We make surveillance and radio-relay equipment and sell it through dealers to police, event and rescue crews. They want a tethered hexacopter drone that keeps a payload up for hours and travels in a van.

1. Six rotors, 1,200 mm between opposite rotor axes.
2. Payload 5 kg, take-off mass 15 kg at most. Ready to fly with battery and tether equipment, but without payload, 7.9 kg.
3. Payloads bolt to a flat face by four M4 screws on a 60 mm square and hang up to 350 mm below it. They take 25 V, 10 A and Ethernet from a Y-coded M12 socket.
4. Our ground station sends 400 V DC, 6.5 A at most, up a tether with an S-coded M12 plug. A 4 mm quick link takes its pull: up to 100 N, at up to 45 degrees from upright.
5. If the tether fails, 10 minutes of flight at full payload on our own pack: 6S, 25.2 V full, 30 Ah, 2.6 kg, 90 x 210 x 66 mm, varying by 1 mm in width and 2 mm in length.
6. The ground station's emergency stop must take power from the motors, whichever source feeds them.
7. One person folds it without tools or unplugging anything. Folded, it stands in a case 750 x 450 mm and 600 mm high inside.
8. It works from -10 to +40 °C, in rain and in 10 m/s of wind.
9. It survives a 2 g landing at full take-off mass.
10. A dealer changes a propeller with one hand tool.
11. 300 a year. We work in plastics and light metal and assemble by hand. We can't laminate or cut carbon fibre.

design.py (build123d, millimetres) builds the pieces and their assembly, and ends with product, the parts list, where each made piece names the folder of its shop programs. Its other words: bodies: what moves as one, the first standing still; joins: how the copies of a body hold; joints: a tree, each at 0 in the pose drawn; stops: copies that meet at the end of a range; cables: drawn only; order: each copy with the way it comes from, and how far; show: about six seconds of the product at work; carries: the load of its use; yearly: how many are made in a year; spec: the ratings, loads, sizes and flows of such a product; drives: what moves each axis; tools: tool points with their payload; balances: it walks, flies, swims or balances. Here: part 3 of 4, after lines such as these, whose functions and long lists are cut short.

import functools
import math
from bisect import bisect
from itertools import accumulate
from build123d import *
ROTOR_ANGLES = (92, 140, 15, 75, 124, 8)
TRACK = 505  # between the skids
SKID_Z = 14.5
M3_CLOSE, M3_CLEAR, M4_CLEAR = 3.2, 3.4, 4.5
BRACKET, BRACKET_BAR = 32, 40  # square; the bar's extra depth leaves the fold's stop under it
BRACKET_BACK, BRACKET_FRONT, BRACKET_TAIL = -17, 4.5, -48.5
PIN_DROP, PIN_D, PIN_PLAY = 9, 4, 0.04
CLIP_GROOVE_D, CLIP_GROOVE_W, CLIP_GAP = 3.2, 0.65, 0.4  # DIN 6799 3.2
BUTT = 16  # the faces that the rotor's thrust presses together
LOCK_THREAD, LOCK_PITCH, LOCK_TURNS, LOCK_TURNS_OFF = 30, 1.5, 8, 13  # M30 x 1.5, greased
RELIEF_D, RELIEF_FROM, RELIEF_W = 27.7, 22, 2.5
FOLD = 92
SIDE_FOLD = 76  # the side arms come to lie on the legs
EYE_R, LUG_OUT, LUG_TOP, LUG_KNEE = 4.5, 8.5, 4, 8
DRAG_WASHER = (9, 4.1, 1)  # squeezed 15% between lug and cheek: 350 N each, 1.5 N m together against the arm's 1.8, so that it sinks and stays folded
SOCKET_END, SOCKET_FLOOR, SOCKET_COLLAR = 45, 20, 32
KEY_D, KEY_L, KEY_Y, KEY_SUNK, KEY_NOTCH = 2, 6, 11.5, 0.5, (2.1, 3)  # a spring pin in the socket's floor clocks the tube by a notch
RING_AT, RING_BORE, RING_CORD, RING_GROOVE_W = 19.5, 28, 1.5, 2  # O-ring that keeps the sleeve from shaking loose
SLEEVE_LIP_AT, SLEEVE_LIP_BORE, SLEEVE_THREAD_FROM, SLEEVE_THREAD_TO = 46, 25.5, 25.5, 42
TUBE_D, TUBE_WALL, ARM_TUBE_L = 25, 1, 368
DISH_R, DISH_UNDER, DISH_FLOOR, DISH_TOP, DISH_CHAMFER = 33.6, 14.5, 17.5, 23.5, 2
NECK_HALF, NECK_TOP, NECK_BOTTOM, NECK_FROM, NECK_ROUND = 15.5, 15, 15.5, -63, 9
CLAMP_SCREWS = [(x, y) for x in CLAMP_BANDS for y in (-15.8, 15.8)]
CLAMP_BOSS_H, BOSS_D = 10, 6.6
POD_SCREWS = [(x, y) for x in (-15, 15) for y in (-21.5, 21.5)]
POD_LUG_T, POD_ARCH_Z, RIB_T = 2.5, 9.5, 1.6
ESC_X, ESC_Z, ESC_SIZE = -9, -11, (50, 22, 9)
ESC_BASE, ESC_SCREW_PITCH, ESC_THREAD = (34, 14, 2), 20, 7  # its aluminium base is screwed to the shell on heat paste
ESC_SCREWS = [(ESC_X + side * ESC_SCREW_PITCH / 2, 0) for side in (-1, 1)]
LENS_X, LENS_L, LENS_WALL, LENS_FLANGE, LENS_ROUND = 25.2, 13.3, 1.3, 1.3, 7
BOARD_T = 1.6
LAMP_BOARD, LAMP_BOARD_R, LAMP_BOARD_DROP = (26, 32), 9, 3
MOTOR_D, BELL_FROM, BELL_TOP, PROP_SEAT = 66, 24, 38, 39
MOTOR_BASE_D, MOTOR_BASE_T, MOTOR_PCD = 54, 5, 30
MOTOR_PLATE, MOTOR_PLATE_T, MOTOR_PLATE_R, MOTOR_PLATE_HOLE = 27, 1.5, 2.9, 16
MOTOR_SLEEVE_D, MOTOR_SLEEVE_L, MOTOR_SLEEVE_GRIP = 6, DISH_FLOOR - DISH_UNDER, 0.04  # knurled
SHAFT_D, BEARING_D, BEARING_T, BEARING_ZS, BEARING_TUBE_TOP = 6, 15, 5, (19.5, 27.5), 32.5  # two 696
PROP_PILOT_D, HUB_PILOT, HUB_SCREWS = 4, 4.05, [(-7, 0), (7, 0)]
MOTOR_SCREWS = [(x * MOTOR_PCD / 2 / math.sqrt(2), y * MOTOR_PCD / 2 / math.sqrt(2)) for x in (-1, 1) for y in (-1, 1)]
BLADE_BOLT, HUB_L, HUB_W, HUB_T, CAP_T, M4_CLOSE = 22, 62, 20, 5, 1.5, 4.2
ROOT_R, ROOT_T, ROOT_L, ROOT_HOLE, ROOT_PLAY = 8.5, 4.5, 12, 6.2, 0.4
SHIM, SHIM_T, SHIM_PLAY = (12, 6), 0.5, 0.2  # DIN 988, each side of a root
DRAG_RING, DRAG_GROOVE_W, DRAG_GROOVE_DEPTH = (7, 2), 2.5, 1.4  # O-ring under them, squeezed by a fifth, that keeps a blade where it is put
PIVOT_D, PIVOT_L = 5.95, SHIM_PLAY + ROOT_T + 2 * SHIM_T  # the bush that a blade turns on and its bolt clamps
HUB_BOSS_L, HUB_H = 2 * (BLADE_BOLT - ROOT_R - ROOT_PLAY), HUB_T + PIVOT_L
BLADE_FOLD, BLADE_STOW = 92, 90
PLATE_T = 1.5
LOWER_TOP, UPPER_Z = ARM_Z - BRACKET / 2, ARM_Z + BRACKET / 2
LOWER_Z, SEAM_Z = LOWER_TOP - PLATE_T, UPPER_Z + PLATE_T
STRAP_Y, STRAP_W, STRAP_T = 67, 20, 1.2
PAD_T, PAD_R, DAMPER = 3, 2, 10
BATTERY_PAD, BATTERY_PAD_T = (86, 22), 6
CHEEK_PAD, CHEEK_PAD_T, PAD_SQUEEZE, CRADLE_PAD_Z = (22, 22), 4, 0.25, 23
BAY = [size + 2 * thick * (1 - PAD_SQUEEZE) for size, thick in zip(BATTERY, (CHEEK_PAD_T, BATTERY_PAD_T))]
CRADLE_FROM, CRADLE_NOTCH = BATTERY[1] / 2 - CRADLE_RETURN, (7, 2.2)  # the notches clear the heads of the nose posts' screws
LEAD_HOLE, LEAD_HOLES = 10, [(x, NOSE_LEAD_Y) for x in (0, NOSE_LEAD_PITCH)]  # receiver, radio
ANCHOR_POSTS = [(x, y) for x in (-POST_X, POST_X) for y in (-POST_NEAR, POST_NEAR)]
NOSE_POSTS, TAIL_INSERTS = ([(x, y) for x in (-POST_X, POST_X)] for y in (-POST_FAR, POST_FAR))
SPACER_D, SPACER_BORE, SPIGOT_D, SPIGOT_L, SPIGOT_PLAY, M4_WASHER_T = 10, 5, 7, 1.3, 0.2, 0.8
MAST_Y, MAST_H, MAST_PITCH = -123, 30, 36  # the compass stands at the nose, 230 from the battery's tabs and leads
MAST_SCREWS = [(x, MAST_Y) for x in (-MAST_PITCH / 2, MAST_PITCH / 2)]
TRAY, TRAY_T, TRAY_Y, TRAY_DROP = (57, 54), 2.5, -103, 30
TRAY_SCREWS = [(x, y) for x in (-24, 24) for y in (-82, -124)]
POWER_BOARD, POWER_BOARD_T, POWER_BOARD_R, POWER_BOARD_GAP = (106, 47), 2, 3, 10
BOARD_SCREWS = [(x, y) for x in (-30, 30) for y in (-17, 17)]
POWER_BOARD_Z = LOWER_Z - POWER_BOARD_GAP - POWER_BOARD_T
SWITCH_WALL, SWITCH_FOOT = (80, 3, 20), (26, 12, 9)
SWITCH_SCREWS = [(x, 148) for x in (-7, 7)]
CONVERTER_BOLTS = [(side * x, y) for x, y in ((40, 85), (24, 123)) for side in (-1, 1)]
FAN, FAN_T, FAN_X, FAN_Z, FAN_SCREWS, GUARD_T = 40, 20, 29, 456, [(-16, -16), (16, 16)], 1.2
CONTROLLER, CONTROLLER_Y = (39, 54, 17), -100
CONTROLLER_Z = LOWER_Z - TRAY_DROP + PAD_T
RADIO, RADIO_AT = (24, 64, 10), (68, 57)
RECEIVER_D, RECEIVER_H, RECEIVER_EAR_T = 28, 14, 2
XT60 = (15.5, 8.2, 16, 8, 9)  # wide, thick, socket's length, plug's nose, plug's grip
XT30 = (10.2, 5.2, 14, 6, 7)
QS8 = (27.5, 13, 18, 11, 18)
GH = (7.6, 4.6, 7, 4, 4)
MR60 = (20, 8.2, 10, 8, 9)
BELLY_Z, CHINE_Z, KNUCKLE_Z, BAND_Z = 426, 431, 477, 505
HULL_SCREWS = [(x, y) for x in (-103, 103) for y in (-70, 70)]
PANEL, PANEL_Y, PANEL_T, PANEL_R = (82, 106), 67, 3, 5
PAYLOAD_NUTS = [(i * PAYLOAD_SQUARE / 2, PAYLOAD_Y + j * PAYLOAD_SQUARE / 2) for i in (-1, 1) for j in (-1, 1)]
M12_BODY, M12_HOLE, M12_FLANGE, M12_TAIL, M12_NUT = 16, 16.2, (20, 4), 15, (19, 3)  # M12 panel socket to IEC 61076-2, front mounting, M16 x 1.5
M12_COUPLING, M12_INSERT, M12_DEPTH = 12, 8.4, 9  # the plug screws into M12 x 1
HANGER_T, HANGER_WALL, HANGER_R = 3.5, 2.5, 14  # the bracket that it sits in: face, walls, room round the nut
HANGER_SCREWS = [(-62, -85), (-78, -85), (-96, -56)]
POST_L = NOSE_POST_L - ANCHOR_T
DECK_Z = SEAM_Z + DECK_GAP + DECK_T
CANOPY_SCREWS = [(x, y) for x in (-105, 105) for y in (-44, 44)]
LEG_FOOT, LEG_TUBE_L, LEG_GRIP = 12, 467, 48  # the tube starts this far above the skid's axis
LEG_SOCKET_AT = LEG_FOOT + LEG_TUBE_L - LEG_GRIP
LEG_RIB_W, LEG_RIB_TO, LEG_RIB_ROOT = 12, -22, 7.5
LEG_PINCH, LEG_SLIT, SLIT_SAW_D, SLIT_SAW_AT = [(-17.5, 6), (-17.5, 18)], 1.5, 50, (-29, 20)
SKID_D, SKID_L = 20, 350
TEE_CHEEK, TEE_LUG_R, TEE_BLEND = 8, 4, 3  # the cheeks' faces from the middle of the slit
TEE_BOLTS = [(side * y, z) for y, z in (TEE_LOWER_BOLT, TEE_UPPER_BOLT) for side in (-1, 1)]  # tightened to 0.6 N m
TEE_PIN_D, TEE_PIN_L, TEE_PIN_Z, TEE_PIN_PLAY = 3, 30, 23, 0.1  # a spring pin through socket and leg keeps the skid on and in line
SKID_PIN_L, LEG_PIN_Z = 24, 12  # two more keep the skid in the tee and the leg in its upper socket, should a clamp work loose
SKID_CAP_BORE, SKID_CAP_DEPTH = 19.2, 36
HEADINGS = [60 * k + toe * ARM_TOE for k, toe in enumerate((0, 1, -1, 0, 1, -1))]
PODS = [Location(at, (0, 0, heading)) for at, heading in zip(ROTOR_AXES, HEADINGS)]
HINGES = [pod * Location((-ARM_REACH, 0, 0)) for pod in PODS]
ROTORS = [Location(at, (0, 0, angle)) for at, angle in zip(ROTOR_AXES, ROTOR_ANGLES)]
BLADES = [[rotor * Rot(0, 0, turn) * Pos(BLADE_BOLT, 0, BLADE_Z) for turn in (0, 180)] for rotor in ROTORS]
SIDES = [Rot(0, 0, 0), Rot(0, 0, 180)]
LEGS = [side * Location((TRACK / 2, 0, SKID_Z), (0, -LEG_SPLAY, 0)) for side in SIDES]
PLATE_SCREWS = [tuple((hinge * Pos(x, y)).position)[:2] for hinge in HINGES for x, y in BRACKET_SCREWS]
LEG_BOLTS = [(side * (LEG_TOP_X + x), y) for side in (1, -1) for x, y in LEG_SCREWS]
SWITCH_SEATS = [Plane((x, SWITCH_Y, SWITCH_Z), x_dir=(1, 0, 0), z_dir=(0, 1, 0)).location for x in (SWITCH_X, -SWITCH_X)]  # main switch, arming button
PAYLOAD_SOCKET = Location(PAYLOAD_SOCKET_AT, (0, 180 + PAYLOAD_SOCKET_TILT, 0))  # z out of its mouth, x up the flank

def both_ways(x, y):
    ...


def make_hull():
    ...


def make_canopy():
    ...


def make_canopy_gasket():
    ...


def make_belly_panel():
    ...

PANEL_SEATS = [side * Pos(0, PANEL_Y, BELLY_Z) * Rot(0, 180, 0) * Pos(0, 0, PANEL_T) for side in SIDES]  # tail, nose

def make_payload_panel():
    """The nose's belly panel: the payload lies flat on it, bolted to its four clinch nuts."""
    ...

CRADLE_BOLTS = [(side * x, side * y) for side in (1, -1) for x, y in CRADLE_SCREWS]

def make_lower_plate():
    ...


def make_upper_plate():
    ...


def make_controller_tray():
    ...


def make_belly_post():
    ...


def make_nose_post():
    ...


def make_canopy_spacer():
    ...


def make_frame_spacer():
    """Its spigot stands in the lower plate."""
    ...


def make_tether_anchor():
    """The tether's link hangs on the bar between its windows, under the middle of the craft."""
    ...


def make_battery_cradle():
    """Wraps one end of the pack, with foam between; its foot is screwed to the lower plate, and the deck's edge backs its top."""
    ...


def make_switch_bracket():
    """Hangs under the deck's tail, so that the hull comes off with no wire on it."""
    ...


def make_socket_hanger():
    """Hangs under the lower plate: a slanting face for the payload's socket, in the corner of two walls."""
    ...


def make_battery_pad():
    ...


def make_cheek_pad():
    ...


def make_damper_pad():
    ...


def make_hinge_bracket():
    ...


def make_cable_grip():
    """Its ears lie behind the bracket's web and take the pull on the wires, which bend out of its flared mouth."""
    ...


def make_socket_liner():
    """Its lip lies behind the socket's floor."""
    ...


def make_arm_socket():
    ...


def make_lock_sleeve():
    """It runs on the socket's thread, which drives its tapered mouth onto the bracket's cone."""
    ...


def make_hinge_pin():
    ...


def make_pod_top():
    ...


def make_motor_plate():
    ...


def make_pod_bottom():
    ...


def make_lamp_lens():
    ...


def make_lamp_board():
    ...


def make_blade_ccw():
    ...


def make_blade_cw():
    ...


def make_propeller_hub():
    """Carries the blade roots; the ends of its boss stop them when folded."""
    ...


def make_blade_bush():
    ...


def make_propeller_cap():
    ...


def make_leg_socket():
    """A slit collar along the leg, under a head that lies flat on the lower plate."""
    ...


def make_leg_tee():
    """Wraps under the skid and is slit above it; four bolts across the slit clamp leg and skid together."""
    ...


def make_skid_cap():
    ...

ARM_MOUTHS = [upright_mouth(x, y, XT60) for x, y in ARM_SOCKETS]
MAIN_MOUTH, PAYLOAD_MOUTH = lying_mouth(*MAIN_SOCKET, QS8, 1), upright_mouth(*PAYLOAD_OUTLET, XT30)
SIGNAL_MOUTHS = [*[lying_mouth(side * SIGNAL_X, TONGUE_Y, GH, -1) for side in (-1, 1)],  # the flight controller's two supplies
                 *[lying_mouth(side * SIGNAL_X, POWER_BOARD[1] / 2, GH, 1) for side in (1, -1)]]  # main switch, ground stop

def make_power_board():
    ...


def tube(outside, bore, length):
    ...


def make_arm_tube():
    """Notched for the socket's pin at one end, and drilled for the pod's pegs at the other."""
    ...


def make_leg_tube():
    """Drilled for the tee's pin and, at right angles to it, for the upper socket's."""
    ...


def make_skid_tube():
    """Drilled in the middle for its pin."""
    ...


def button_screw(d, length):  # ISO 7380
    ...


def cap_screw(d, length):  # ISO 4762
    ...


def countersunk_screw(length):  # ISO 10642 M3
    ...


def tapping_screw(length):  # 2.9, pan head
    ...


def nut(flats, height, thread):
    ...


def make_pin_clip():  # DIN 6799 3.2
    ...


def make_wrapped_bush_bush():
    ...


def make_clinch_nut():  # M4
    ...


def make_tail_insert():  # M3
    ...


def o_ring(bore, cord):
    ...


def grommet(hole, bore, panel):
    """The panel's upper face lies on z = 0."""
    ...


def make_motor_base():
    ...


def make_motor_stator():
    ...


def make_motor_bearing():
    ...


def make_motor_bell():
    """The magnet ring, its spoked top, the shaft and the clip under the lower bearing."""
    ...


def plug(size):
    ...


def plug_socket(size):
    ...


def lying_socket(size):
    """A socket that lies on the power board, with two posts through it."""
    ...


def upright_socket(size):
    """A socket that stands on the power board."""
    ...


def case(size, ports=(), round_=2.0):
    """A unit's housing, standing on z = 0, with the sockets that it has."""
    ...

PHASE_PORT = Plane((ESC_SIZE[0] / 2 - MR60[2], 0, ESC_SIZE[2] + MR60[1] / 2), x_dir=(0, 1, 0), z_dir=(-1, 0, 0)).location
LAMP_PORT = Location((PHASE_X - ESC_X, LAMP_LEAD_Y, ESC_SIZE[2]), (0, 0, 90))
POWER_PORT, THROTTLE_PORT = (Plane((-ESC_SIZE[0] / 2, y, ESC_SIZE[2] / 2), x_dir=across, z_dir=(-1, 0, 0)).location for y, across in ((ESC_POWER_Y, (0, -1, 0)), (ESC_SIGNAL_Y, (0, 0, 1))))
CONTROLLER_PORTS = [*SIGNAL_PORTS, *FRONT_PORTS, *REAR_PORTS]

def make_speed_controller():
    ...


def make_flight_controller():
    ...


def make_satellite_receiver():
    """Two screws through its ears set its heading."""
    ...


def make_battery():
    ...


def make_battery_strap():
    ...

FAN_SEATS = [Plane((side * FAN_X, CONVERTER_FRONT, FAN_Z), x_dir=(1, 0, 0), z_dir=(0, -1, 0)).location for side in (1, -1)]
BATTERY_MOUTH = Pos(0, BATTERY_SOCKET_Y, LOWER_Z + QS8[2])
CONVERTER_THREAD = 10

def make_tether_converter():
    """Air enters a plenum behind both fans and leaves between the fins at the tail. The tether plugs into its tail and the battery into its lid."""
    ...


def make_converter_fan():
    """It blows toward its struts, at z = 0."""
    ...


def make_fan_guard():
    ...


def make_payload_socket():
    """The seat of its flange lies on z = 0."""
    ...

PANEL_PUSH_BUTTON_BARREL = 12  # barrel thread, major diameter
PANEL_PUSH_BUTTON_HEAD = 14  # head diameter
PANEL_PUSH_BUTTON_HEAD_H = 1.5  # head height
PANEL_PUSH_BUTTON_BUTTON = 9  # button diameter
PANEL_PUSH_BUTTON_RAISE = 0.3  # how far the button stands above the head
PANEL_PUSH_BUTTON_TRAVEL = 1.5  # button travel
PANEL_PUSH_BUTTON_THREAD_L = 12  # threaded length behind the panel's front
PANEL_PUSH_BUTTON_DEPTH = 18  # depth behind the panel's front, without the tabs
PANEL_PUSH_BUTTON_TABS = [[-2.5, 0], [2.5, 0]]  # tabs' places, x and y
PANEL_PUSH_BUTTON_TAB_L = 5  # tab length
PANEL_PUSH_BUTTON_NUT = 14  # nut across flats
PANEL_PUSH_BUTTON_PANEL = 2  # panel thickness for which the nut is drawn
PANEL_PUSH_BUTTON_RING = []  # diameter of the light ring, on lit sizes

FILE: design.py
def make_panel_push_button_body():
    with BuildPart() as body:
        with Locations((0, 0, PANEL_PUSH_BUTTON_HEAD_H / 2)):
            Cylinder(PANEL_PUSH_BUTTON_HEAD / 2, PANEL_PUSH_BUTTON_HEAD_H)
        chamfer(body.edges().sort_by(Axis.Z)[-1], 0.8)
        with Locations((0, 0, -PANEL_PUSH_BUTTON_THREAD_L / 2)):
            Cylinder(PANEL_PUSH_BUTTON_BARREL / 2, PANEL_PUSH_BUTTON_THREAD_L)
        with Locations((0, 0, -PANEL_PUSH_BUTTON_DEPTH / 2)):
            Cylinder(PANEL_PUSH_BUTTON_BARREL / 2 - 1, PANEL_PUSH_BUTTON_DEPTH)  # plastic switch block
        with Locations(*[(x, y, -PANEL_PUSH_BUTTON_DEPTH - PANEL_PUSH_BUTTON_TAB_L / 2) for x, y in PANEL_PUSH_BUTTON_TABS]):
            Box(0.5, 2.2 if PANEL_PUSH_BUTTON_BARREL < 14 else 2.8, PANEL_PUSH_BUTTON_TAB_L)
        with Locations(*[Location((x, y, -PANEL_PUSH_BUTTON_DEPTH - PANEL_PUSH_BUTTON_TAB_L + 2), (0, 90, 0)) for x, y in PANEL_PUSH_BUTTON_TABS]):
            Cylinder(0.6, 1, mode=Mode.SUBTRACT)
        for ring in PANEL_PUSH_BUTTON_RING:  # light ring round the button
            with Locations((0, 0, PANEL_PUSH_BUTTON_HEAD_H)):
                Cylinder(ring / 2, 0.5, mode=Mode.SUBTRACT)
        with Locations((0, 0, PANEL_PUSH_BUTTON_HEAD_H - 2.6 - PANEL_PUSH_BUTTON_TRAVEL)):
            Cylinder(PANEL_PUSH_BUTTON_BUTTON / 2 + 0.1, 9, align=(Align.CENTER, Align.CENTER, Align.MIN), mode=Mode.SUBTRACT)
    return body.part


def make_panel_push_button_button():
    with BuildPart() as button:
        with Locations((0, 0, PANEL_PUSH_BUTTON_HEAD_H - 2.5)):
            Cylinder(PANEL_PUSH_BUTTON_BUTTON / 2, 2.5 + PANEL_PUSH_BUTTON_RAISE, align=(Align.CENTER, Align.CENTER, Align.MIN))
        fillet(button.edges().sort_by(Axis.Z)[-1], 0.25)
    return button.part


def make_panel_push_button_nut():
    with BuildPart() as nut:
        with BuildSketch(Plane.XY.offset(-PANEL_PUSH_BUTTON_PANEL)):
            RegularPolygon(PANEL_PUSH_BUTTON_NUT / 2, 6, major_radius=False)
            Circle(PANEL_PUSH_BUTTON_BARREL / 2 + 0.04, mode=Mode.SUBTRACT)
        extrude(amount=-3)
    return nut.part


# ---------------------------------------------------------------- Where the smaller pieces stand
FLIP = Rot(180, 0, 0)
ALONG_ARM = Rot(0, 90, 0)
LAMP = Plane.YZ.offset(LENS_X).location
PINS = [hinge * Location((0, -BRACKET / 2, -PIN_DROP), (-90, 0, 0)) for hinge in HINGES]
ESCS = [pod * Pos(ESC_X, 0, ESC_Z) for pod in PODS]
LEG_SOCKETS = [leg * Pos(0, 0, LEG_SOCKET_AT) for leg in LEGS]
TEE_SEATS = [leg * Plane.YZ.offset(TEE_CHEEK).location * Pos(y, z) for leg in LEGS for y, z in TEE_BOLTS]
SKIDS = [Pos(side * TRACK / 2, 0, SKID_Z) for side in (1, -1)]
FLIGHT_CONTROLLER = Pos(0, CONTROLLER_Y, CONTROLLER_Z)
TRAY_Z = LOWER_Z - TRAY_DROP - TRAY_T
END_PADS = [side * Location((0, BAY[1] / 2, LOWER_TOP + CRADLE_PAD_Z), (90, 0, 0)) for side in SIDES]
CHEEK_PADS = [side * Location((hand * BAY[0] / 2, CRADLE_FROM + CHEEK_PAD[0] / 2 + 1, LOWER_TOP + CRADLE_PAD_Z), (0, -90 * hand, 0)) for side in SIDES for hand in (1, -1)]
RECEIVER_Z = SEAM_Z + MAST_H
BEHIND_WALL = Pos(0, 0, PANEL_PUSH_BUTTON_PANEL - SWITCH_WALL[1])
CCW = (1, 3, 5)  # these arms' propellers turn anticlockwise seen from above
NOSE_ARMS = (4, 5)


def heads(places, z, up=True):
    return [Pos(x, y, z) * (Rot() if up else FLIP) for x, y in places]


if __name__ == "__main__":
    hull, canopy, canopy_gasket, belly_panel = make_hull(), make_canopy(), make_canopy_gasket(), make_belly_panel()
    lower_plate, upper_plate, controller_tray = make_lower_plate(), make_upper_plate(), make_controller_tray()
    belly_post, nose_post, frame_spacer, battery_cradle = make_belly_post(), make_nose_post(), make_frame_spacer(), make_battery_cradle()
    battery_pad, cheek_pad, damper_pad, power_board, lamp_board = make_battery_pad(), make_cheek_pad(), make_damper_pad(), make_power_board(), make_lamp_board()
    hinge_bracket, arm_socket, lock_sleeve, hinge_pin = make_hinge_bracket(), make_arm_socket(), make_lock_sleeve(), make_hinge_pin()
    pod_top, pod_bottom, lamp_lens, motor_plate = make_pod_top(), make_pod_bottom(), make_lamp_lens(), make_motor_plate()
    blade_ccw, blade_cw, propeller_hub, propeller_cap = make_blade_ccw(), make_blade_cw(), make_propeller_hub(), make_propeller_cap()
    leg_socket, leg_tee, skid_cap = make_leg_socket(), make_leg_tee(), make_skid_cap()
    arm_tube, leg_tube, skid_tube = make_arm_tube(), make_leg_tube(), make_skid_tube()
    motor_base, motor_stator, motor_bearing, motor_bell = make_motor_base(), make_motor_stator(), make_motor_bearing(), make_motor_bell()
    hinge_bush, pin_clip, sleeve_ring, cable_grip, socket_liner = make_wrapped_bush_bush(), make_pin_clip(), o_ring(RING_BORE, RING_CORD), make_cable_grip(), make_socket_liner()
    drag_washer, key_pin, clinch_nut, tail_insert = tube(*DRAG_WASHER), tube(KEY_D, 1.2, KEY_L), make_clinch_nut(), make_tail_insert()
    blade_bush, blade_washer, blade_ring, leg_washer = make_blade_bush(), tube(*SHIM, SHIM_T), o_ring(*DRAG_RING), tube(9, 4.3, M4_WASHER_T)
    canopy_spacer, deck_grommet = make_canopy_spacer(), grommet(LEAD_HOLE, 7, PLATE_T)
    speed_controller, battery_strap, converter_fan, fan_guard = make_speed_controller(), make_battery_strap(), make_converter_fan(), make_fan_guard()
    switch_body, switch_button, switch_nut = make_panel_push_button_body(), make_panel_push_button_button(), make_panel_push_button_nut()
    power_socket, signal_socket = upright_socket(XT60), plug_socket(GH)
    power_plug, main_plug, phase_plug, signal_plug = plug(XT60), plug(QS8), plug(MR60), plug(GH)
    m3x6, m3x8, m3x10, m3x16, m3x30, m4x12 = (button_screw(d, length) for d, length in ((3, 6), (3, 8), (3, 10), (3, 16), (3, 30), (4, 12)))
    leg_bolt, pinch_screw, tee_bolt, panel_screw, flush_screw = cap_screw(4, 45), cap_screw(3, 12), cap_screw(3, 16), countersunk_screw(12), countersunk_screw(8)
    short_tapper, tapper, long_tapper = tapping_screw(9.5), tapping_screw(13), tapping_screw(19)
    motor_sleeve, tee_pin, skid_pin = tube(MOTOR_SLEEVE_D, M3_CLOSE, MOTOR_SLEEVE_L), tube(TEE_PIN_D, 1.8, TEE_PIN_L), tube(TEE_PIN_D, 1.8, SKID_PIN_L)
    board_spacer, tray_spacer, antenna_post = tube(6, 3, POWER_BOARD_GAP), tube(6, 3, TRAY_DROP), tube(6, 3, MAST_H)

    assembly = Compound(children=[
        Location((0, 0, LOWER_Z)) * lower_plate,  # Lower plate-1
        Location((0, 0, UPPER_Z)) * upper_plate,  # Upper plate-1
        Location((0, 0, 0)) * hull,  # Hull-1
        Location((0, 0, 0)) * canopy,  # Canopy-1
        Location((0, 0, SEAM_Z)) * canopy_gasket,  # Canopy gasket-1
        PANEL_SEATS[0] * belly_panel,  # Belly panel-1
        PANEL_SEATS[1] * make_payload_panel(),  # Payload panel-1
        *[place * clinch_nut for place in heads(PAYLOAD_NUTS, BELLY_Z)],  # Payload nut
        Location((0, 0, 0)) * make_socket_hanger(),  # Socket hanger-1
        *[place * short_tapper for place in heads(HANGER_SCREWS, LOWER_TOP)],  # Hanger screw
        PAYLOAD_SOCKET * make_payload_socket(),  # Payload socket-1
        PAYLOAD_SOCKET * Pos(0, 0, -HANGER_T - M12_NUT[1]) * nut(*M12_NUT, M12_BODY),  # Socket nut-1
        Location((0, 0, BELLY_Z)) * make_tether_anchor(),  # Tether anchor-1
        *[place * belly_post for place in heads(ANCHOR_POSTS, LOWER_Z - POST_L)],  # Belly post
        *[place * nose_post for place in heads(NOSE_POSTS, BELLY_Z)],  # Nose post
        *[place * m3x8 for place in heads(ANCHOR_POSTS + NOSE_POSTS, LOWER_TOP)],  # Post screw
        *[place * panel_screw for place in heads(ANCHOR_POSTS + NOSE_POSTS, BELLY_Z - PANEL_T, False)],  # Panel screw
        *[place * tail_insert for place in heads(TAIL_INSERTS, BELLY_Z, False)],  # Tail insert
        *[place * flush_screw for place in heads(TAIL_INSERTS, BELLY_Z - PANEL_T, False)],  # Tail screw
        *[place * tapper for place in heads(HULL_SCREWS, LOWER_TOP)],  # Hull screw
        *[place * canopy_spacer for place in heads(CANOPY_SCREWS, SEAM_Z)],  # Canopy spacer
        *[place * m3x6 for place in heads(CANOPY_SCREWS, UPPER_Z, False)],  # Spacer screw
        *[place * m3x6 for place in heads(CANOPY_SCREWS, DECK_Z)],  # Canopy screw
        *[hinge * hinge_bracket for hinge in HINGES],  # Hinge bracket
        *[place * m3x6 for place in heads(PLATE_SCREWS, LOWER_Z, False)],  # Lower plate screw
        *[place * m3x6 for place in heads(PLATE_SCREWS, SEAM_Z)],  # Upper plate screw
        *[place * deck_grommet for place in heads(LEAD_HOLES, SEAM_Z)],  # Deck grommet
        *[pin * hinge_pin for pin in PINS],  # Hinge pin
        *[pin * Pos(0, 0, BRACKET + CLIP_GAP) * Rot(0, 0, -90) * pin_clip for pin in PINS],  # Pin clip
        *[hinge * arm_socket for hinge in HINGES],  # Arm socket
        *[hinge * Location((0, side * LUG_OUT, -PIN_DROP), (90 * side, 0, 0)) * hinge_bush for hinge in HINGES for side in (1, -1)],  # Hinge bush
        *[hinge * Location((0, side * LUG_OUT, -PIN_DROP), (-90 * side, 0, 0)) * drag_washer for hinge in HINGES for side in (1, -1)],  # Drag washer
        *[hinge * Pos(BUTT + KEY_SUNK, KEY_Y) * ALONG_ARM * key_pin for hinge in HINGES],  # Key pin
        *[hinge * Pos(BRACKET_BACK, 0) * ALONG_ARM * cable_grip for hinge in HINGES],  # Cable grip
        *[hinge * Pos(BUTT, 0) * ALONG_ARM * socket_liner for hinge in HINGES],  # Socket liner
        *[hinge * Pos(RING_AT, 0) * ALONG_ARM * sleeve_ring for hinge in HINGES],  # Sleeve ring
        *[hinge * lock_sleeve for hinge in HINGES],  # Lock sleeve
        *[hinge * Pos(SOCKET_FLOOR, 0) * ALONG_ARM * arm_tube for hinge in HINGES],  # Arm tube
        *[pod * pod_top for pod in PODS],  # Pod top
        *[pod * pod_bottom for pod in PODS],  # Pod bottom
        *[pod * place * long_tapper for pod in PODS for place in heads(CLAMP_SCREWS, -CLAMP_BOSS_H, False)],  # Clamp screw
        *[pod * place * tapper for pod in PODS for place in heads(POD_SCREWS, -POD_LUG_T, False)],  # Pod screw
        *[PODS[k] * LAMP * lamp_lens for k in range(6) if k not in NOSE_ARMS],  # Green lens
        *[PODS[k] * LAMP * lamp_lens for k in NOSE_ARMS],  # Red lens
        *[pod * LAMP * Pos(0, -LAMP_BOARD_DROP, -BOARD_T) * lamp_board for pod in PODS],  # Lamp board
        *[esc * speed_controller for esc in ESCS],  # Speed controller
        *[pod * place * flush_screw for pod in PODS for place in heads(ESC_SCREWS, -NECK_BOTTOM, False)],  # Seat screw
        *[esc * PHASE_PORT * phase_plug for esc in ESCS],  # Motor plug
        *[esc * LAMP_PORT * signal_plug for esc in ESCS],  # Lamp plug
        *[esc * POWER_PORT * power_plug for esc in ESCS],  # Pod power plug
        *[esc * THROTTLE_PORT * signal_plug for esc in ESCS],  # Throttle plug
        *[pod * motor_base for pod in PODS],  # Motor base
        *[pod * motor_stator for pod in PODS],  # Motor stator
        *[pod * Pos(0, 0, z) * motor_bearing for pod in PODS for z in BEARING_ZS],  # Motor bearing

        *[rotor * motor_bell for rotor in ROTORS],  # Motor bell
        *[pod * place * motor_sleeve for pod in PODS for place in heads(MOTOR_SCREWS, DISH_UNDER)],  # Motor sleeve
        *[pod * Pos(0, 0, DISH_UNDER - MOTOR_PLATE_T) * motor_plate for pod in PODS],  # Motor plate
        *[pod * place * m3x10 for pod in PODS for place in heads(MOTOR_SCREWS, DISH_UNDER - MOTOR_PLATE_T, False)],  # Motor screw
        *[rotor * Pos(0, 0, PROP_SEAT) * propeller_hub for rotor in ROTORS],  # Propeller hub
        *[rotor * Pos(0, 0, PROP_SEAT + HUB_H) * propeller_cap for rotor in ROTORS],  # Propeller cap
        *[rotor * place * m3x16 for rotor in ROTORS for place in heads(HUB_SCREWS, PROP_SEAT + HUB_H + CAP_T)],  # Hub screw
        *[root * blade_cw for k in range(6) if k not in CCW for root in BLADES[k]],  # Clockwise blade
        *[root * blade_ccw for k in CCW for root in BLADES[k]],  # Anticlockwise blade
        *[root * Pos(0, 0, ROOT_T / 2 + SHIM_T - PIVOT_L) * blade_bush for pair in BLADES for root in pair],  # Blade bush
        *[root * Pos(0, 0, -ROOT_T / 2 - SHIM_T - (SHIM_PLAY + DRAG_GROOVE_DEPTH) / 2) * blade_ring for pair in BLADES for root in pair],  # Blade ring
        *[root * Pos(0, 0, -ROOT_T / 2 - SHIM_T) * blade_washer for pair in BLADES for root in pair],  # Lower blade washer
        *[root * Pos(0, 0, ROOT_T / 2) * blade_washer for pair in BLADES for root in pair],  # Upper blade washer
        *[root * Pos(0, 0, ROOT_T / 2 + SHIM_T + CAP_T) * m4x12 for pair in BLADES for root in pair],  # Blade bolt
        *[place * leg_socket for place in LEG_SOCKETS],  # Leg socket
        *[place * frame_spacer for place in heads(LEG_BOLTS, LOWER_TOP)],  # Frame spacer
        *[place * leg_washer for place in heads(LEG_BOLTS, SEAM_Z)],  # Leg washer
        *[place * leg_bolt for place in heads(LEG_BOLTS, SEAM_Z + M4_WASHER_T)],  # Leg bolt
        *[place * Location((x, LEG_RIB_W / 2, z), (-90, 0, 0)) * pinch_screw for place in LEG_SOCKETS for x, z in LEG_PINCH],  # Pinch screw
        *[leg * Pos(0, 0, LEG_FOOT) * leg_tube for leg in LEGS],  # Leg tube
        *[leg * leg_tee for leg in LEGS],  # Leg tee
        *[seat * tee_bolt for seat in TEE_SEATS],  # Tee bolt
        *[leg * Pos(-TEE_PIN_L / 2, 0, TEE_PIN_Z) * Rot(0, 90, 0) * tee_pin for leg in LEGS],  # Tee pin
        *[place * Location((0, TEE_PIN_L / 2, LEG_PIN_Z), (90, 0, 0)) * tee_pin for place in LEG_SOCKETS],  # Leg pin
        *[leg * Pos(-SKID_PIN_L / 2, 0, 0) * Rot(0, 90, 0) * skid_pin for leg in LEGS],  # Skid pin
        *[leg * Location((0, SKID_L / 2, 0), (90, 0, 0)) * skid_tube for leg in LEGS],  # Skid tube
        *[skid * Location((0, SKID_CAP_DEPTH - SKID_L / 2, 0), (90, 0, 0)) * skid_cap for skid in SKIDS],  # Red skid cap
        *[skid * Location((0, SKID_L / 2 - SKID_CAP_DEPTH, 0), (-90, 0, 0)) * skid_cap for skid in SKIDS],  # Black skid cap
        Location((0, 0, POWER_BOARD_Z)) * power_board,  # Power board-1
        *[place * board_spacer for place in heads(BOARD_SCREWS, LOWER_Z - POWER_BOARD_GAP)],  # Board spacer
        *[place * m3x6 for place in heads(BOARD_SCREWS, LOWER_TOP) + heads(BOARD_SCREWS, POWER_BOARD_Z, False)],  # Board screw
        *[mouth * power_socket for mouth in ARM_MOUTHS],  # Arm power socket
        *[mouth * power_plug for mouth in ARM_MOUTHS],  # Arm power plug
        MAIN_MOUTH * lying_socket(QS8),  # Main socket-1
        MAIN_MOUTH * main_plug,  # Main plug-1
        PAYLOAD_MOUTH * upright_socket(XT30),  # Payload outlet-1
        PAYLOAD_MOUTH * plug(XT30),  # Payload plug-1
        *[mouth * signal_socket for mouth in SIGNAL_MOUTHS],  # Signal socket
        *[mouth * signal_plug for mouth in [*[FLIGHT_CONTROLLER * port for port in CONTROLLER_PORTS], *SIGNAL_MOUTHS]],  # Signal plug
        BATTERY_MOUTH * main_plug,  # Battery plug-1
        *[side * Pos(0, 0, LOWER_TOP) * battery_cradle for side in SIDES],  # Battery cradle
        *[place * short_tapper for place in heads(CRADLE_BOLTS, LOWER_Z, False)],  # Cradle screw
        Location((0, 0, LOWER_TOP + BATTERY_PAD_T)) * make_battery(),  # Battery-1
        *[Pos(0, y, LOWER_TOP) * battery_pad for y in (-STRAP_Y, STRAP_Y)],  # Battery pad
        *[place * battery_pad for place in END_PADS],  # Battery pad
        *[place * cheek_pad for place in CHEEK_PADS],  # Cheek pad
        *[Pos(0, y, LOWER_TOP) * battery_strap for y in (-STRAP_Y, STRAP_Y)],  # Battery strap
        Location((0, TRAY_Y, TRAY_Z)) * controller_tray,  # Controller tray-1
        *[place * tray_spacer for place in heads(TRAY_SCREWS, LOWER_Z - TRAY_DROP)],  # Tray spacer
        *[place * m3x8 for place in heads(TRAY_SCREWS, TRAY_Z, False) + heads(TRAY_SCREWS, LOWER_TOP)],  # Tray screw
        FLIGHT_CONTROLLER * make_flight_controller(),  # Flight controller-1
        *[FLIGHT_CONTROLLER * Pos(x, y, -PAD_T) * damper_pad for x, y in both_ways(13, 20)],  # Damper pad
        *[Pos(RADIO_AT[0], RADIO_AT[1] + y, SEAM_Z) * damper_pad for y in (-26, 26)],  # Damper pad
        Location((*RADIO_AT, SEAM_Z + PAD_T)) * case(RADIO),  # Radio-1
        *[place * antenna_post for place in heads(MAST_SCREWS, SEAM_Z)],  # Antenna post
        *[place * m3x8 for place in heads(MAST_SCREWS, UPPER_Z, False) + heads(MAST_SCREWS, RECEIVER_Z + RECEIVER_EAR_T)],  # Antenna screw
        Location((0, MAST_Y, RECEIVER_Z)) * make_satellite_receiver(),  # Satellite receiver-1
        Location((0, 0, 0)) * make_tether_converter(),  # Tether converter-1
        *[seat * converter_fan for seat in FAN_SEATS],  # Converter fan
        *[seat * Pos(0, 0, FAN_T) * fan_guard for seat in FAN_SEATS],  # Fan guard
        *[seat * place * m3x30 for seat in FAN_SEATS for place in heads(FAN_SCREWS, FAN_T + GUARD_T)],  # Fan screw
        *[place * m3x8 for place in heads(CONVERTER_BOLTS, LOWER_TOP)],  # Converter bolt
        Location((0, 0, 0)) * make_switch_bracket(),  # Switch bracket-1
        *[place * short_tapper for place in heads(SWITCH_SCREWS, SEAM_Z)],  # Bracket screw
        SWITCH_SEATS[0] * switch_body,  # Main switch-1
        SWITCH_SEATS[0] * switch_button,  # Stop button-1
        SWITCH_SEATS[0] * BEHIND_WALL * switch_nut,  # Main switch nut-1
        SWITCH_SEATS[1] * switch_body,  # Arming switch-1
        SWITCH_SEATS[1] * switch_button,  # Arming button-1
        SWITCH_SEATS[1] * BEHIND_WALL * switch_nut,  # Switch nut-1
    ])


# ---------------------------------------------------------------- The product
def copies(name, count, first=0):
    return [f"{name}-{first + k + 1}" for k in range(count)]


def share(name, each, k):
    """The copies of a piece that belong to arm or leg k."""
    return copies(name, each, k * each)


def point(place, x=0.0, y=0.0, z=0.0):
    return [round(v, 3) for v in (place * Pos(x, y, z)).position]


def way(place, x=0.0, y=0.0, z=0.0):
    return [round(v, 5) for v in (place * Pos(x, y, z)).position - place.position]


def blades_of(k):
    return share("Anticlockwise blade" if k in CCW else "Clockwise blade", 2, k // 2)


def lens_of(k):
    return f"Red lens-{NOSE_ARMS.index(k) + 1}" if k in NOSE_ARMS else f"Green lens-{k + 1}"


def pod_plugs(k):
    return [f"{name}-{k + 1}" for name in ("Motor plug", "Lamp plug", "Pod power plug", "Throttle plug")]


def made(folder, material, finish, **more):
    return {"folder": folder, "material": material, "finish": finish, **more}


def bought(name, material, finish, grams, **more):
    return {"bought": name, "material": material, "finish": finish, "grams": grams, **more}


def standard(name, finish="blackened steel"):
    return {"bought": name, "finish": finish}


def thread(d, pitch, start, end, male=False):
    return {"male": male, "d": d, "pitch": pitch, "from": list(start), "to": list(end)}


def spacer(length):
    return bought(f"aluminium round spacer M3 x {length}, threaded, outside 6", "aluminium", "plain aluminium", round(0.056 * length, 1), threads=[thread(3, 0.5, (0, 0, 0), (0, 0, length))])


ALLOY, STRONG_ALLOY, CAST_ALLOY, DIE_CAST_ALLOY = "aluminium 6061-T6", "aluminium 7075-T6", "aluminium A356", "aluminium A380"
NYLON = "PA6-GF30"
LAMINATE = "phenolic laminate"
DARK, DARK_METAL, CARBON, RED = "#414143 plastic", "#444447 anodised aluminium", "#55555a carbon fibre", "#d3182d plastic"
MOTOR = "brushless outrunner motor 6010, 300 KV, 6S, 25 A steady, 48 A peak, 4 mm pilot"
PUSH_BUTTON, LATCHING_BUTTON = (f"panel push button 12 mm, {action}, flush, 2 A" for action in ("momentary", "latching, normally closed"))
PANEL_SOCKET = "M12 panel socket with leads and nut, front mount M16 x 1.5, Y-coded, 30 V 10 A and Ethernet"
MAIN_CONNECTOR = "QS8 anti-spark connector, 150 A steady, 300 A peak"

PIECES = {
    "Hull": made("hull", "PC-ABS", DARK),
    "Canopy": made("canopy", "ASA", RED),
    "Canopy gasket": made("canopy_gasket", "foam", "black foam"),
    "Belly panel": made("belly_panel", LAMINATE, "#69686c plastic"),
    "Payload panel": made("payload_panel", ALLOY, "#69686c anodised aluminium"),
    "Lower plate": made("lower_plate", STRONG_ALLOY, "black anodised"),
    "Upper plate": made("upper_plate", STRONG_ALLOY, "black anodised"),
    "Controller tray": made("controller_tray", LAMINATE, "black plastic"),
    "Belly post": made("belly_post", ALLOY, "plain aluminium"),
    "Nose post": made("nose_post", ALLOY, "plain aluminium"),
    "Canopy spacer": made("canopy_spacer", ALLOY, "plain aluminium"),
    "Frame spacer": made("frame_spacer", ALLOY, "plain aluminium"),
    "Tether anchor": made("tether_anchor", ALLOY, "black anodised"),
    "Battery cradle": made("battery_cradle", "PA12", "black plastic"),
    "Switch bracket": made("switch_bracket", "PA12", "black plastic"),
    "Socket hanger": made("socket_hanger", "PA12", "black plastic"),
    "Battery pad": made("battery_pad", "foam", "black foam"),
    "Cheek pad": made("cheek_pad", "foam", "black foam"),
    "Damper pad": made("damper_pad", "foam", "grey foam"),
    "Power board": made("power_board", "FR4", "blue plastic"),
    "Lamp board": made("lamp_board", "FR4", "white plastic"),
    "Hinge bracket": made("hinge_bracket", STRONG_ALLOY, "black anodised"),
    "Arm socket": made("arm_socket", STRONG_ALLOY, "black anodised", threads=[thread(LOCK_THREAD, LOCK_PITCH, (SOCKET_END, 0, 0), (RELIEF_FROM + RELIEF_W, 0, 0), True)]),
    "Lock sleeve": made("lock_sleeve", ALLOY, DARK_METAL, threads=[thread(LOCK_THREAD, LOCK_PITCH, (SLEEVE_THREAD_FROM, 0, 0), (SLEEVE_THREAD_TO, 0, 0))]),
    "Hinge pin": made("hinge_pin", "stainless steel 420", "stainless steel"),
    "Cable grip": made("cable_grip", "rubber EPDM", "black rubber"),
    "Socket liner": made("socket_liner", "rubber EPDM", "black rubber"),
    "Pod top": made("pod_top", NYLON, DARK),
    "Pod bottom": made("pod_bottom", DIE_CAST_ALLOY, "#414143 paint"),
    "Motor plate": made("motor_plate", STRONG_ALLOY, "plain aluminium"),
    "Green lens": made("lamp_lens", "PC", "#3fd321 plastic"),
    "Red lens": made("lamp_lens", "PC", "#f0222e plastic"),
    "Clockwise blade": made("blade_cw", NYLON, "#1c212b plastic"),
    "Anticlockwise blade": made("blade_ccw", NYLON, "#1c212b plastic"),
    "Propeller hub": made("propeller_hub", ALLOY, "black anodised"),
    "Propeller cap": made("propeller_cap", ALLOY, "black anodised"),
    "Blade bush": made("blade_bush", "stainless steel 303", "stainless steel"),
    "Leg socket": made("leg_socket", ALLOY, "black anodised"),
    "Leg tee": made("leg_tee", CAST_ALLOY, "#303032 paint"),
    "Red skid cap": made("skid_cap", "rubber EPDM", "#d0211c rubber"),
    "Black skid cap": made("skid_cap", "rubber EPDM", "black rubber"),
    "Arm tube": bought(f"roll-wrapped carbon fibre tube 25 x 23 x {ARM_TUBE_L}, notched and drilled", "carbon fibre", CARBON, 43),
    "Leg tube": bought(f"roll-wrapped carbon fibre tube 25 x 23 x {LEG_TUBE_L}, drilled", "carbon fibre", CARBON, 54),
    "Skid tube": bought(f"roll-wrapped carbon fibre tube 20 x 18 x {SKID_L}, drilled", "carbon fibre", "#2b2e33 carbon fibre", 32),
    "Motor base": bought(MOTOR, "aluminium 7075", "black anodised", 26, threads=[thread(3, 0.5, (x, y, DISH_FLOOR), (x, y, DISH_FLOOR + MOTOR_BASE_T)) for x, y in MOTOR_SCREWS]),
    "Motor stator": bought(MOTOR, "copper on silicon steel", "copper", 108),
    "Motor bearing": bought(MOTOR, "bearing steel", "stainless steel", 3.8),
    "Motor bell": bought(MOTOR, "aluminium and steel", DARK_METAL, 64, threads=[thread(3, 0.5, (x, y, PROP_SEAT), (x, y, PROP_SEAT - 5.5)) for x, y in HUB_SCREWS]),
    "Speed controller": bought("brushless speed controller 6S, 60 A, sensorless, opto-isolated, freewheeling with no regenerative braking, with 5 V output, potted on an aluminium base",
                               "potted circuit", "black anodised", 38, threads=[thread(3, 0.5, (x - ESC_X, y, -ESC_BASE[2]), (x - ESC_X, y, ESC_THREAD - ESC_BASE[2])) for x, y in ESC_SCREWS]),
    "Flight controller": bought("flight controller 5 V 2 W, with two redundant supply inputs, armed output, gyros, accelerometers, barometer and Ethernet switch", "plastic case", "dark grey plastic", 42),
    "Satellite receiver": bought("RTK satellite receiver with compass, 5 V 0.5 W", "plastic case", "black plastic", 22),
    "Radio": bought("control and telemetry radio 2.4 GHz, 5 V 1 W, built-in antenna", "plastic case", "black plastic", 24),
    "Battery": bought("lithium battery 6S, 25.2 V full, 30 Ah, 10 C, with fuse, protection board and thermistor", "lithium pouch cells", "#2c4f8c plastic", 2600),
    "Battery strap": bought("hook-and-loop battery strap 20 x 400", "fabric", "black fabric", 6, flexible=True),
    "Tether converter": bought("tether DC converter 400 V to 25 V, 2.5 kW, isolated, with M12 inlet, fuse, power-line modem, stop relay, and backup battery port with ideal diode, 3 A charger and monitor",
                               "aluminium", "plain aluminium", 700, threads=[
        *[thread(3, 0.5, (x, y, LOWER_Z), (x, y, LOWER_Z - CONVERTER_THREAD)) for x, y in CONVERTER_BOLTS],
        *[thread(3, 0.5, point(seat, x, y), point(seat, x, y, -CONVERTER_THREAD)) for seat in FAN_SEATS for x, y in FAN_SCREWS]]),
    "Converter fan": bought("high-pressure axial fan 40 x 40 x 20, 12 V 5 W, 25 m3/h, 310 Pa", "pbt, glass-filled", "black plastic", 35),
    "Fan guard": bought("wire finger guard for a 40 mm fan", "steel", "nickel", 3),
    "Payload socket": bought(PANEL_SOCKET, "brass", "nickel", 21, threads=[
        thread(M12_BODY, 1.5, (0, 0, 0), (0, 0, -M12_TAIL), True), thread(M12_COUPLING, 1, (0, 0, M12_FLANGE[1]), (0, 0, M12_FLANGE[1] - M12_DEPTH))]),
    "Socket nut": bought(PANEL_SOCKET, "brass", "nickel", 2.8, threads=[thread(M12_BODY, 1.5, (0, 0, 0), (0, 0, M12_NUT[1]))]),
    **{name: bought(unit, "stainless steel 304", "stainless steel", 5.0, threads=[thread(12, 0.75, (0, 0, 0), (0, 0, -12), True)])
       for name, unit in (("Arming switch", PUSH_BUTTON), ("Main switch", LATCHING_BUTTON))},
    "Arming button": bought(PUSH_BUTTON, "stainless steel 304", "stainless steel", 0.8),
    "Stop button": bought(LATCHING_BUTTON, "stainless steel 304", "stainless steel", 0.8),
    **{name: bought(unit, "nickel brass", "nickel", 1.1, threads=[thread(12, 0.75, (0, 0, -2), (0, 0, -5))])
       for name, unit in (("Switch nut", PUSH_BUTTON), ("Main switch nut", LATCHING_BUTTON))},
    "Arm power socket": bought("XT60-F upright board socket, 60 A", "nylon and brass", "yellow plastic", 4),
    **{name: bought("XT60 cable plug, 60 A", "nylon and brass", "yellow plastic", 4) for name in ("Arm power plug", "Pod power plug")},
    "Payload outlet": bought("XT30UPB-F upright board socket, 15 A", "nylon and brass", "yellow plastic", 1.5),
    "Payload plug": bought("XT30 cable plug, 15 A", "nylon and brass", "yellow plastic", 1),
    "Main socket": bought(MAIN_CONNECTOR + ", board socket", "nylon and brass", "black plastic", 15),
    "Main plug": bought(MAIN_CONNECTOR + ", cable plug", "nylon and brass", "black plastic", 15),
    "Battery plug": bought(MAIN_CONNECTOR + ", cable plug with signal pins", "nylon and brass", "black plastic", 16),
    "Motor plug": bought("MR60 three-pole motor plug, 30 A steady, 60 A peak", "nylon and brass", "yellow plastic", 5),
    "Signal socket": bought("JST GH board socket", "nylon", "white plastic", 0.3),
    **{name: bought("JST GH cable plug", "nylon", "white plastic", 0.2) for name in ("Signal plug", "Lamp plug", "Throttle plug")},
    "Hinge bush": bought("wrapped composite bush 4 x 5.5 x 4", "mild steel strip with sintered bronze and PTFE lining", "tin-plated steel", 0.34),
    "Drag washer": bought("polyurethane washer 4.1 x 9 x 1, 90 Shore A, self-adhesive", "polyurethane rubber", "black rubber", 0.06),
    "Key pin": bought(f"slotted spring pin {KEY_D} x {KEY_L}, ISO 8752", "stainless spring steel", "stainless steel", 0.1),
    **{name: bought(f"slotted spring pin {TEE_PIN_D} x {TEE_PIN_L}, ISO 8752", "stainless spring steel", "stainless steel", 1) for name in ("Tee pin", "Leg pin")},
    "Skid pin": bought(f"slotted spring pin {TEE_PIN_D} x {SKID_PIN_L}, ISO 8752", "stainless spring steel", "stainless steel", 0.85),
    "Motor sleeve": bought(f"aluminium compression limiter M3 x {MOTOR_SLEEVE_L:g}, knurled, outside {MOTOR_SLEEVE_D}", "aluminium", "plain aluminium", 0.16),
    "Deck grommet": bought("rubber grommet for a 10 mm hole, 10 x 7, 1.5 mm panel", "rubber", "black rubber", 0.7, flexible=True),
    "Tray spacer": spacer(TRAY_DROP),
    "Board spacer": spacer(POWER_BOARD_GAP),
    "Antenna post": spacer(MAST_H),
    "Payload nut": standard("CLINCH M4", "stainless steel"),
    "Tail insert": standard("INSERT M3x4", "brass"),
    "Sleeve ring": standard("ORING 28x1.5", "black rubber"),
    "Pin clip": standard("DIN6799 3.2", "stainless steel"),
    **{name: bought("shim ring 6 x 12 x 0.5, stainless, DIN 988", "stainless steel", "stainless steel", 0.33) for name in ("Lower blade washer", "Upper blade washer")},
    "Blade ring": standard("ORING 7x2", "black rubber"),
    "Leg washer": standard("ISO7089 M4", "stainless steel"),
    # Screws that run in metal go in with medium thread locker, but for the canopy's four and the two in the hull's inserts.
    **{name: standard("ISO7380 M3x8", "stainless steel") for name in ("Post screw", "Tray screw", "Converter bolt", "Antenna screw")},
    **{name: standard("ISO7380 M3x6", "stainless steel") for name in ("Lower plate screw", "Upper plate screw", "Spacer screw", "Canopy screw", "Board screw")},
    "Motor screw": standard("ISO7380 M3x10", "stainless steel"),
    "Hub screw": standard("ISO7380 M3x16", "black stainless steel"),
    "Fan screw": standard("ISO7380 M3x30", "stainless steel"),
    **{name: standard("TAPPING 2.9x9.5", "black stainless steel") for name in ("Cradle screw", "Bracket screw", "Hanger screw")},
    **{name: standard("TAPPING 2.9x13", "black stainless steel") for name in ("Hull screw", "Pod screw")},
    "Clamp screw": standard("TAPPING 2.9x19", "black stainless steel"),
    **{name: standard("ISO10642 M3x8", "black stainless steel") for name in ("Tail screw", "Seat screw")},
    "Panel screw": standard("ISO10642 M3x12", "black stainless steel"),
    "Blade bolt": standard("ISO7380 M4x12", "black stainless steel"),
    "Leg bolt": standard("ISO4762 M4x45", "stainless steel"),
    "Pinch screw": standard("ISO4762 M3x12", "black stainless steel"),
    "Tee bolt": standard("ISO4762 M3x16", "black stainless steel"),
}

UP, DOWN = [0, 0, 1], [0, 0, -1]
UNLOCKED = 360 * LOCK_TURNS
STOWED = [(heading - angle) % 180 - 90 for heading, angle in zip(HEADINGS, ROTOR_ANGLES)]  # turns each hub across its arm
BLADE_WAYS = [1 if math.sin(math.radians(angle + turn - heading)) > 0 else -1 for heading, angle, turn in zip(HEADINGS, ROTOR_ANGLES, STOWED)]
FOLDS = [SIDE_FOLD if k % 3 == 0 else FOLD for k in range(6)]
BLADES_IN = [{f"blade {k + 1}a": BLADE_STOW * BLADE_WAYS[k], f"blade {k + 1}b": -BLADE_STOW * BLADE_WAYS[k]} for k in range(6)]

CONTROLLER_PLUGS, BOARD_PLUGS = copies("Signal plug", len(CONTROLLER_PORTS)), copies("Signal plug", len(SIGNAL_MOUTHS), len(CONTROLLER_PORTS))

BODIES, JOINTS, STOPS, JOINS, DRIVES = {"frame": ["Lower plate-1"]}, [], [], [], []
for k, (hinge, pod) in enumerate(zip(HINGES, PODS)):
    n = k + 1
    BODIES[f"arm {n}"] = [lens_of(k), *[copy for name, each in (
        ("Arm socket", 1), ("Hinge bush", 2), ("Drag washer", 2), ("Key pin", 1), ("Socket liner", 1), ("Sleeve ring", 1), ("Arm tube", 1),
        ("Pod top", 1), ("Pod bottom", 1), ("Clamp screw", 4), ("Pod screw", 4), ("Lamp board", 1),
        ("Speed controller", 1), ("Seat screw", 2), ("Motor plug", 1), ("Lamp plug", 1), ("Pod power plug", 1), ("Throttle plug", 1),
        ("Motor base", 1), ("Motor stator", 1), ("Motor bearing", 2), ("Motor sleeve", 4), ("Motor plate", 1), ("Motor screw", 4)) for copy in share(name, each, k)]]
    BODIES[f"sleeve {n}"] = [f"Lock sleeve-{n}"]
    BODIES[f"rotor {n}"] = [copy for name, each in (
        ("Motor bell", 1), ("Propeller hub", 1), ("Propeller cap", 1), ("Hub screw", 2), ("Blade bush", 2), ("Blade ring", 2),
        ("Lower blade washer", 2), ("Upper blade washer", 2), ("Blade bolt", 2)) for copy in share(name, each, k)]
    JOINTS += [
        {"name": f"fold {n}", "type": "hinge", "on": "frame", "moves": f"arm {n}", "at": point(hinge, z=-PIN_DROP), "axis": way(hinge, y=1), "range": [0, FOLDS[k]],
         "after": {f"lock {n}": UNLOCKED, f"rotor {n}": STOWED[k], **BLADES_IN[k]}, "holds_by": [f"Lock sleeve-{n}", f"Hinge bracket-{n}"]},  # they hold it open; unlocked, the drag washers brake it and keep it on its stop
        {"name": f"lock {n}", "type": "screw", "on": f"arm {n}", "moves": f"sleeve {n}", "at": point(hinge), "axis": way(hinge, x=1), "pitch": LOCK_PITCH, "range": [0, 360 * LOCK_TURNS_OFF],
         "comes_out": True, "holds_by": [f"Sleeve ring-{n}", f"Lock sleeve-{n}"]},
        {"name": f"rotor {n}", "type": "hinge", "on": f"arm {n}", "moves": f"rotor {n}", "at": point(pod, z=PROP_SEAT), "axis": UP}]
    for letter, root, name, washer in zip("ab", BLADES[k], blades_of(k), share("Lower blade washer", 2, k)):
        BODIES[f"blade {n}{letter}"] = [name]
        JOINTS.append({"name": f"blade {n}{letter}", "type": "hinge", "on": f"rotor {n}", "moves": f"blade {n}{letter}", "at": point(root), "axis": UP,
                       "range": [-BLADE_FOLD, BLADE_FOLD], "holds_by": [washer, name]})
        STOPS += [{"joint": f"blade {n}{letter}", "at": end, "between": [name, f"Propeller hub-{n}"]} for end in (-BLADE_FOLD, BLADE_FOLD)]
    STOPS += [{"joint": f"fold {n}", "at": 0, "between": [f"Arm socket-{n}", f"Hinge bracket-{n}"]},
              {"joint": f"fold {n}", "at": FOLDS[k], "between": [f"Pod bottom-{n}", f"Leg tee-{k // 3 + 1}"] if k % 3 == 0 else [f"Arm socket-{n}", f"Hinge bracket-{n}"]},
              {"joint": f"lock {n}", "at": 0, "between": [f"Lock sleeve-{n}", f"Hinge bracket-{n}"]}]
    JOINS += [[f"Arm tube-{n}", f"Arm socket-{n}", "glue"], *[[bush, f"Arm socket-{n}", "press"] for bush in share("Hinge bush", 2, k)],
              *[[washer, f"Arm socket-{n}", "glue"] for washer in share("Drag washer", 2, k)], [f"Key pin-{n}", f"Arm socket-{n}", "press"],
              [f"Cable grip-{n}", f"Hinge bracket-{n}", "press"], [f"Socket liner-{n}", f"Arm socket-{n}", "press"],
              *[[sleeve, f"Pod top-{n}", "press"] for sleeve in share("Motor sleeve", 4, k)], [f"Lamp board-{n}", lens_of(k), "glue"],
              *[[name, f"Speed controller-{n}", "press"] for name in pod_plugs(k)],
              [f"Arm power socket-{n}", "Power board-1", "solder"], [f"Arm power plug-{n}", f"Arm power socket-{n}", "press"]]
    # 300 KV gives 0.032 N m an ampere, direct to the propeller: 25 A steady, 48 A peak.
    # At 15 kg it hovers on 3650 rpm, 0.6 N m and 20 A; 5000 rpm takes 1.15 N m and 37 A, and lifts 46 N.
    DRIVES.append({"joint": f"rotor {n}", "by": [f"Motor stator-{n}", f"Motor bell-{n}"], "rated": 0.8, "peak": 1.5, "speed": 30000})
for k in range(2):
    n = k + 1
    JOINS += [[f"Leg socket-{n}", f"Leg tube-{n}", "clamp"], [f"Leg tee-{n}", f"Leg tube-{n}", "clamp"], [f"Leg tee-{n}", f"Skid tube-{n}", "clamp"],
              [f"Red skid cap-{n}", f"Skid tube-{n}", "press"], [f"Black skid cap-{n}", f"Skid tube-{n}", "press"],
              [f"Tee pin-{n}", f"Leg tee-{n}", "press"], [f"Skid pin-{n}", f"Leg tee-{n}", "press"], [f"Leg pin-{n}", f"Leg socket-{n}", "press"],
              [f"Tail insert-{n}", "Hull-1", "press"],
              *[[pad, f"Battery cradle-{n}", "glue"] for pad in [f"Battery pad-{n + 2}", *share("Cheek pad", 2, k)]],
              [f"Battery pad-{n}", "Lower plate-1", "glue"], [f"Battery strap-{n}", "Battery-1", "tie"], [f"Battery strap-{n}", "Lower plate-1", "tie"]]
for name, button, seat in zip(("main switch", "arm motors"), ("Stop button-1", "Arming button-1"), SWITCH_SEATS):
    BODIES[f"{name} button"] = [button]
    JOINTS.append({"name": name, "type": "slide", "on": "frame", "moves": f"{name} button", "at": point(seat, z=PANEL_PUSH_BUTTON_HEAD_H), "axis": way(seat, z=-1), "range": [0, PANEL_PUSH_BUTTON_TRAVEL]})
BOARD_SOCKETS = ["Main socket-1", "Payload outlet-1", *copies("Signal socket", len(SIGNAL_MOUTHS))]
JOINS += [*[[socket, "Power board-1", "solder"] for socket in BOARD_SOCKETS],
          *[[plug_, socket, "press"] for plug_, socket in zip(["Main plug-1", "Payload plug-1", *BOARD_PLUGS], BOARD_SOCKETS)],
          *[[plug_, "Flight controller-1", "press"] for plug_ in CONTROLLER_PLUGS], ["Battery plug-1", "Tether converter-1", "press"],
          *[[nut_, "Payload panel-1", "press"] for nut_ in copies("Payload nut", 4)], ["Canopy gasket-1", "Upper plate-1", "glue"],
          *[[pad, other, "glue"] for pad in copies("Damper pad", 4) for other in ("Controller tray-1", "Flight controller-1")],
          *[[pad, other, "glue"] for pad in copies("Damper pad", 2, 4) for other in ("Upper plate-1", "Radio-1")]]


def put(names, source=None, travel=40):
    step = {"put": [names] if isinstance(names, str) else names}
    return {**step, "from": source, "travel": travel} if source else step


def group(name, steps, source, travel):
    return [{"group": name, "steps": steps}, put("@" + name, source, travel)]


FORE, AFT = [0, -1, 0], [0, 1, 0]
ORDER = [
    put("Lower plate-1"), put(copies("Belly post", 4) + copies("Nose post", 2) + copies("Board spacer", 4), DOWN), put(copies("Post screw", 6) + copies("Board screw", 4), UP, 50),
    put(copies("Battery cradle", 2) + copies("Battery pad", 2), UP, 50), put(copies("Cradle screw", 4), DOWN),
    *[put(name, way(place, z=1), 20) for name, place in zip(copies("Battery pad", 2, 2) + copies("Cheek pad", 4), END_PADS + CHEEK_PADS)],
    *group("payload socket", [put("Socket hanger-1"), put("Payload socket-1", way(PAYLOAD_SOCKET, z=1)), put("Socket nut-1", way(PAYLOAD_SOCKET, z=-1))], DOWN, 60),  # its leads hang free
    put(copies("Hanger screw", 3), UP),
    *group("power board", [put("Power board-1"), put(copies("Arm power socket", 6) + BOARD_SOCKETS, DOWN)], DOWN, 80), put(copies("Board screw", 4, 4), DOWN, 70),
    *group("converter", [put("Tether converter-1"), *[put(copies(name, count), FORE) for name, count in (("Converter fan", 2), ("Fan guard", 2), ("Fan screw", 4))]], DOWN, 90),
    put(copies("Converter bolt", 4), UP, 60), {"put": copies("Battery strap", 2), "in_place": "threaded"},  # the straps lie open until the battery is in
    *group("controller", [put("Controller tray-1"), put(copies("Tray spacer", 4), UP), put(copies("Tray screw", 4), DOWN), put(copies("Damper pad", 4), UP), put("Flight controller-1", UP)], DOWN, 80),
    put(copies("Tray screw", 4, 4), UP, 90), put(copies("Hinge bracket", 6), UP, 90), put(copies("Lower plate screw", 24), DOWN, 80)]
# Each arm is built aside round its finished harness. The plugs pass the socket's slot and the bracket's bore; the slit liner and grip go round the wires after them.
for k, hinge in enumerate(HINGES):
    n, outward, inward, left, right = k + 1, way(hinge, x=1), way(hinge, x=-1), way(hinge, y=1), way(hinge, y=-1)
    ORDER += [
        *group(f"arm {n}", [
            put(f"Arm socket-{n}"), *[put(f"{name}-{2 * n - one}", side) for name in ("Hinge bush", "Drag washer") for one, side in ((1, left), (0, right))],
            put([f"Key pin-{n}", f"Socket liner-{n}", f"Sleeve ring-{n}"], outward), put(f"Arm tube-{n}", outward), put(f"Lock sleeve-{n}", outward, 420),
            *group(f"pod top {n}", [
                put(f"Pod top-{n}"), put(share("Motor sleeve", 4, k), UP), put([f"Motor base-{n}", f"Motor stator-{n}", *share("Motor bearing", 2, k), f"Motor bell-{n}"], UP),
                put(f"Motor plate-{n}", DOWN), put(share("Motor screw", 4, k), DOWN)], UP, 60),
            *group(f"speed controller {n}", [  # it is plugged in under the open pod, and hangs on its leads
                put(f"Speed controller-{n}"), put(f"Motor plug-{n}", inward), put(f"Lamp plug-{n}", UP), *[put(name, inward) for name in pod_plugs(k)[2:]]], DOWN, 40),
            *group(f"lamp {n}", [put(lens_of(k)), put(f"Lamp board-{n}", inward)], DOWN, 40),
            put(f"Pod bottom-{n}", DOWN, 60), put(share("Seat screw", 2, k), DOWN), put(share("Clamp screw", 4, k) + share("Pod screw", 4, k), DOWN)], outward, 60),
        put(f"Hinge pin-{n}", right, 45), put(f"Pin clip-{n}", DOWN, 25), put(f"Cable grip-{n}", inward, 45)]
ORDER += [
    put(copies("Frame spacer", 8), UP, 90),
    *group("deck", [
        put("Upper plate-1"), put(copies("Deck grommet", 2), UP), put(copies("Canopy spacer", 4) + copies("Antenna post", 2), UP), put(copies("Spacer screw", 4) + copies("Antenna screw", 2), DOWN),
        *group("switches", [put("Switch bracket-1"), put(["Main switch-1", "Stop button-1"], AFT), put(["Arming switch-1", "Arming button-1"], AFT), put(["Main switch nut-1", "Switch nut-1"], FORE)], DOWN, 40),
        put(copies("Bracket screw", 2) + copies("Damper pad", 2, 4), UP, 50), put(["Radio-1", "Satellite receiver-1"], UP, 60), put(copies("Antenna screw", 2, 2), UP)], UP, 90),
    put(copies("Upper plate screw", 24), UP, 70), *[put(f"Leg socket-{k + 1}", way(leg, z=-1), 80) for k, leg in enumerate(LEGS)],
    put(copies("Leg washer", 8), UP, 70), put(copies("Leg bolt", 8), UP, 110),
    *[put(name, way(mouth, z=1), size[3] + 2) for names, mouths, size in (
        (copies("Arm power plug", 6), ARM_MOUTHS, XT60), (["Main plug-1"], [MAIN_MOUTH], QS8), (["Payload plug-1"], [PAYLOAD_MOUTH], XT30),
        (CONTROLLER_PLUGS, CONTROLLER_PORTS, GH), (BOARD_PLUGS, SIGNAL_MOUTHS, GH))
      for name, mouth in zip(names, mouths)],  # these plugs are all reached from below, while the hull is off
    *group("hull", [put("Hull-1"), put(copies("Tail insert", 2), DOWN)], DOWN, 130), put(copies("Hull screw", 4), UP, 100),
    put("Tether anchor-1", DOWN), put("Belly panel-1", DOWN),
    *group("payload panel", [put("Payload panel-1"), put(copies("Payload nut", 4), UP)], DOWN, 40),
    put(copies("Panel screw", 6) + copies("Tail screw", 2), DOWN)]
for k, leg in enumerate(LEGS):
    n = k + 1
    ORDER += [
        put(f"Leg tube-{n}", way(leg, z=-1), 90), put([f"Leg pin-{n}", *share("Pinch screw", 2, k)], way(leg, y=1)),
        *group(f"foot {n}", [put(f"Leg tee-{n}"), put(f"Skid tube-{n}", AFT, 230)], way(leg, z=-1), 40),
        put([f"Tee pin-{n}", f"Skid pin-{n}", *share("Tee bolt", 4, k)], way(leg, x=1)), put(f"Red skid cap-{n}", FORE, 50), put(f"Black skid cap-{n}", AFT, 50)]
ORDER += [
    put("Battery-1", UP, 100), put("Battery plug-1", UP, 90),
    put("Canopy gasket-1", UP, 70), put("Canopy-1", UP, 70), put(copies("Canopy screw", 4), UP, 70)]
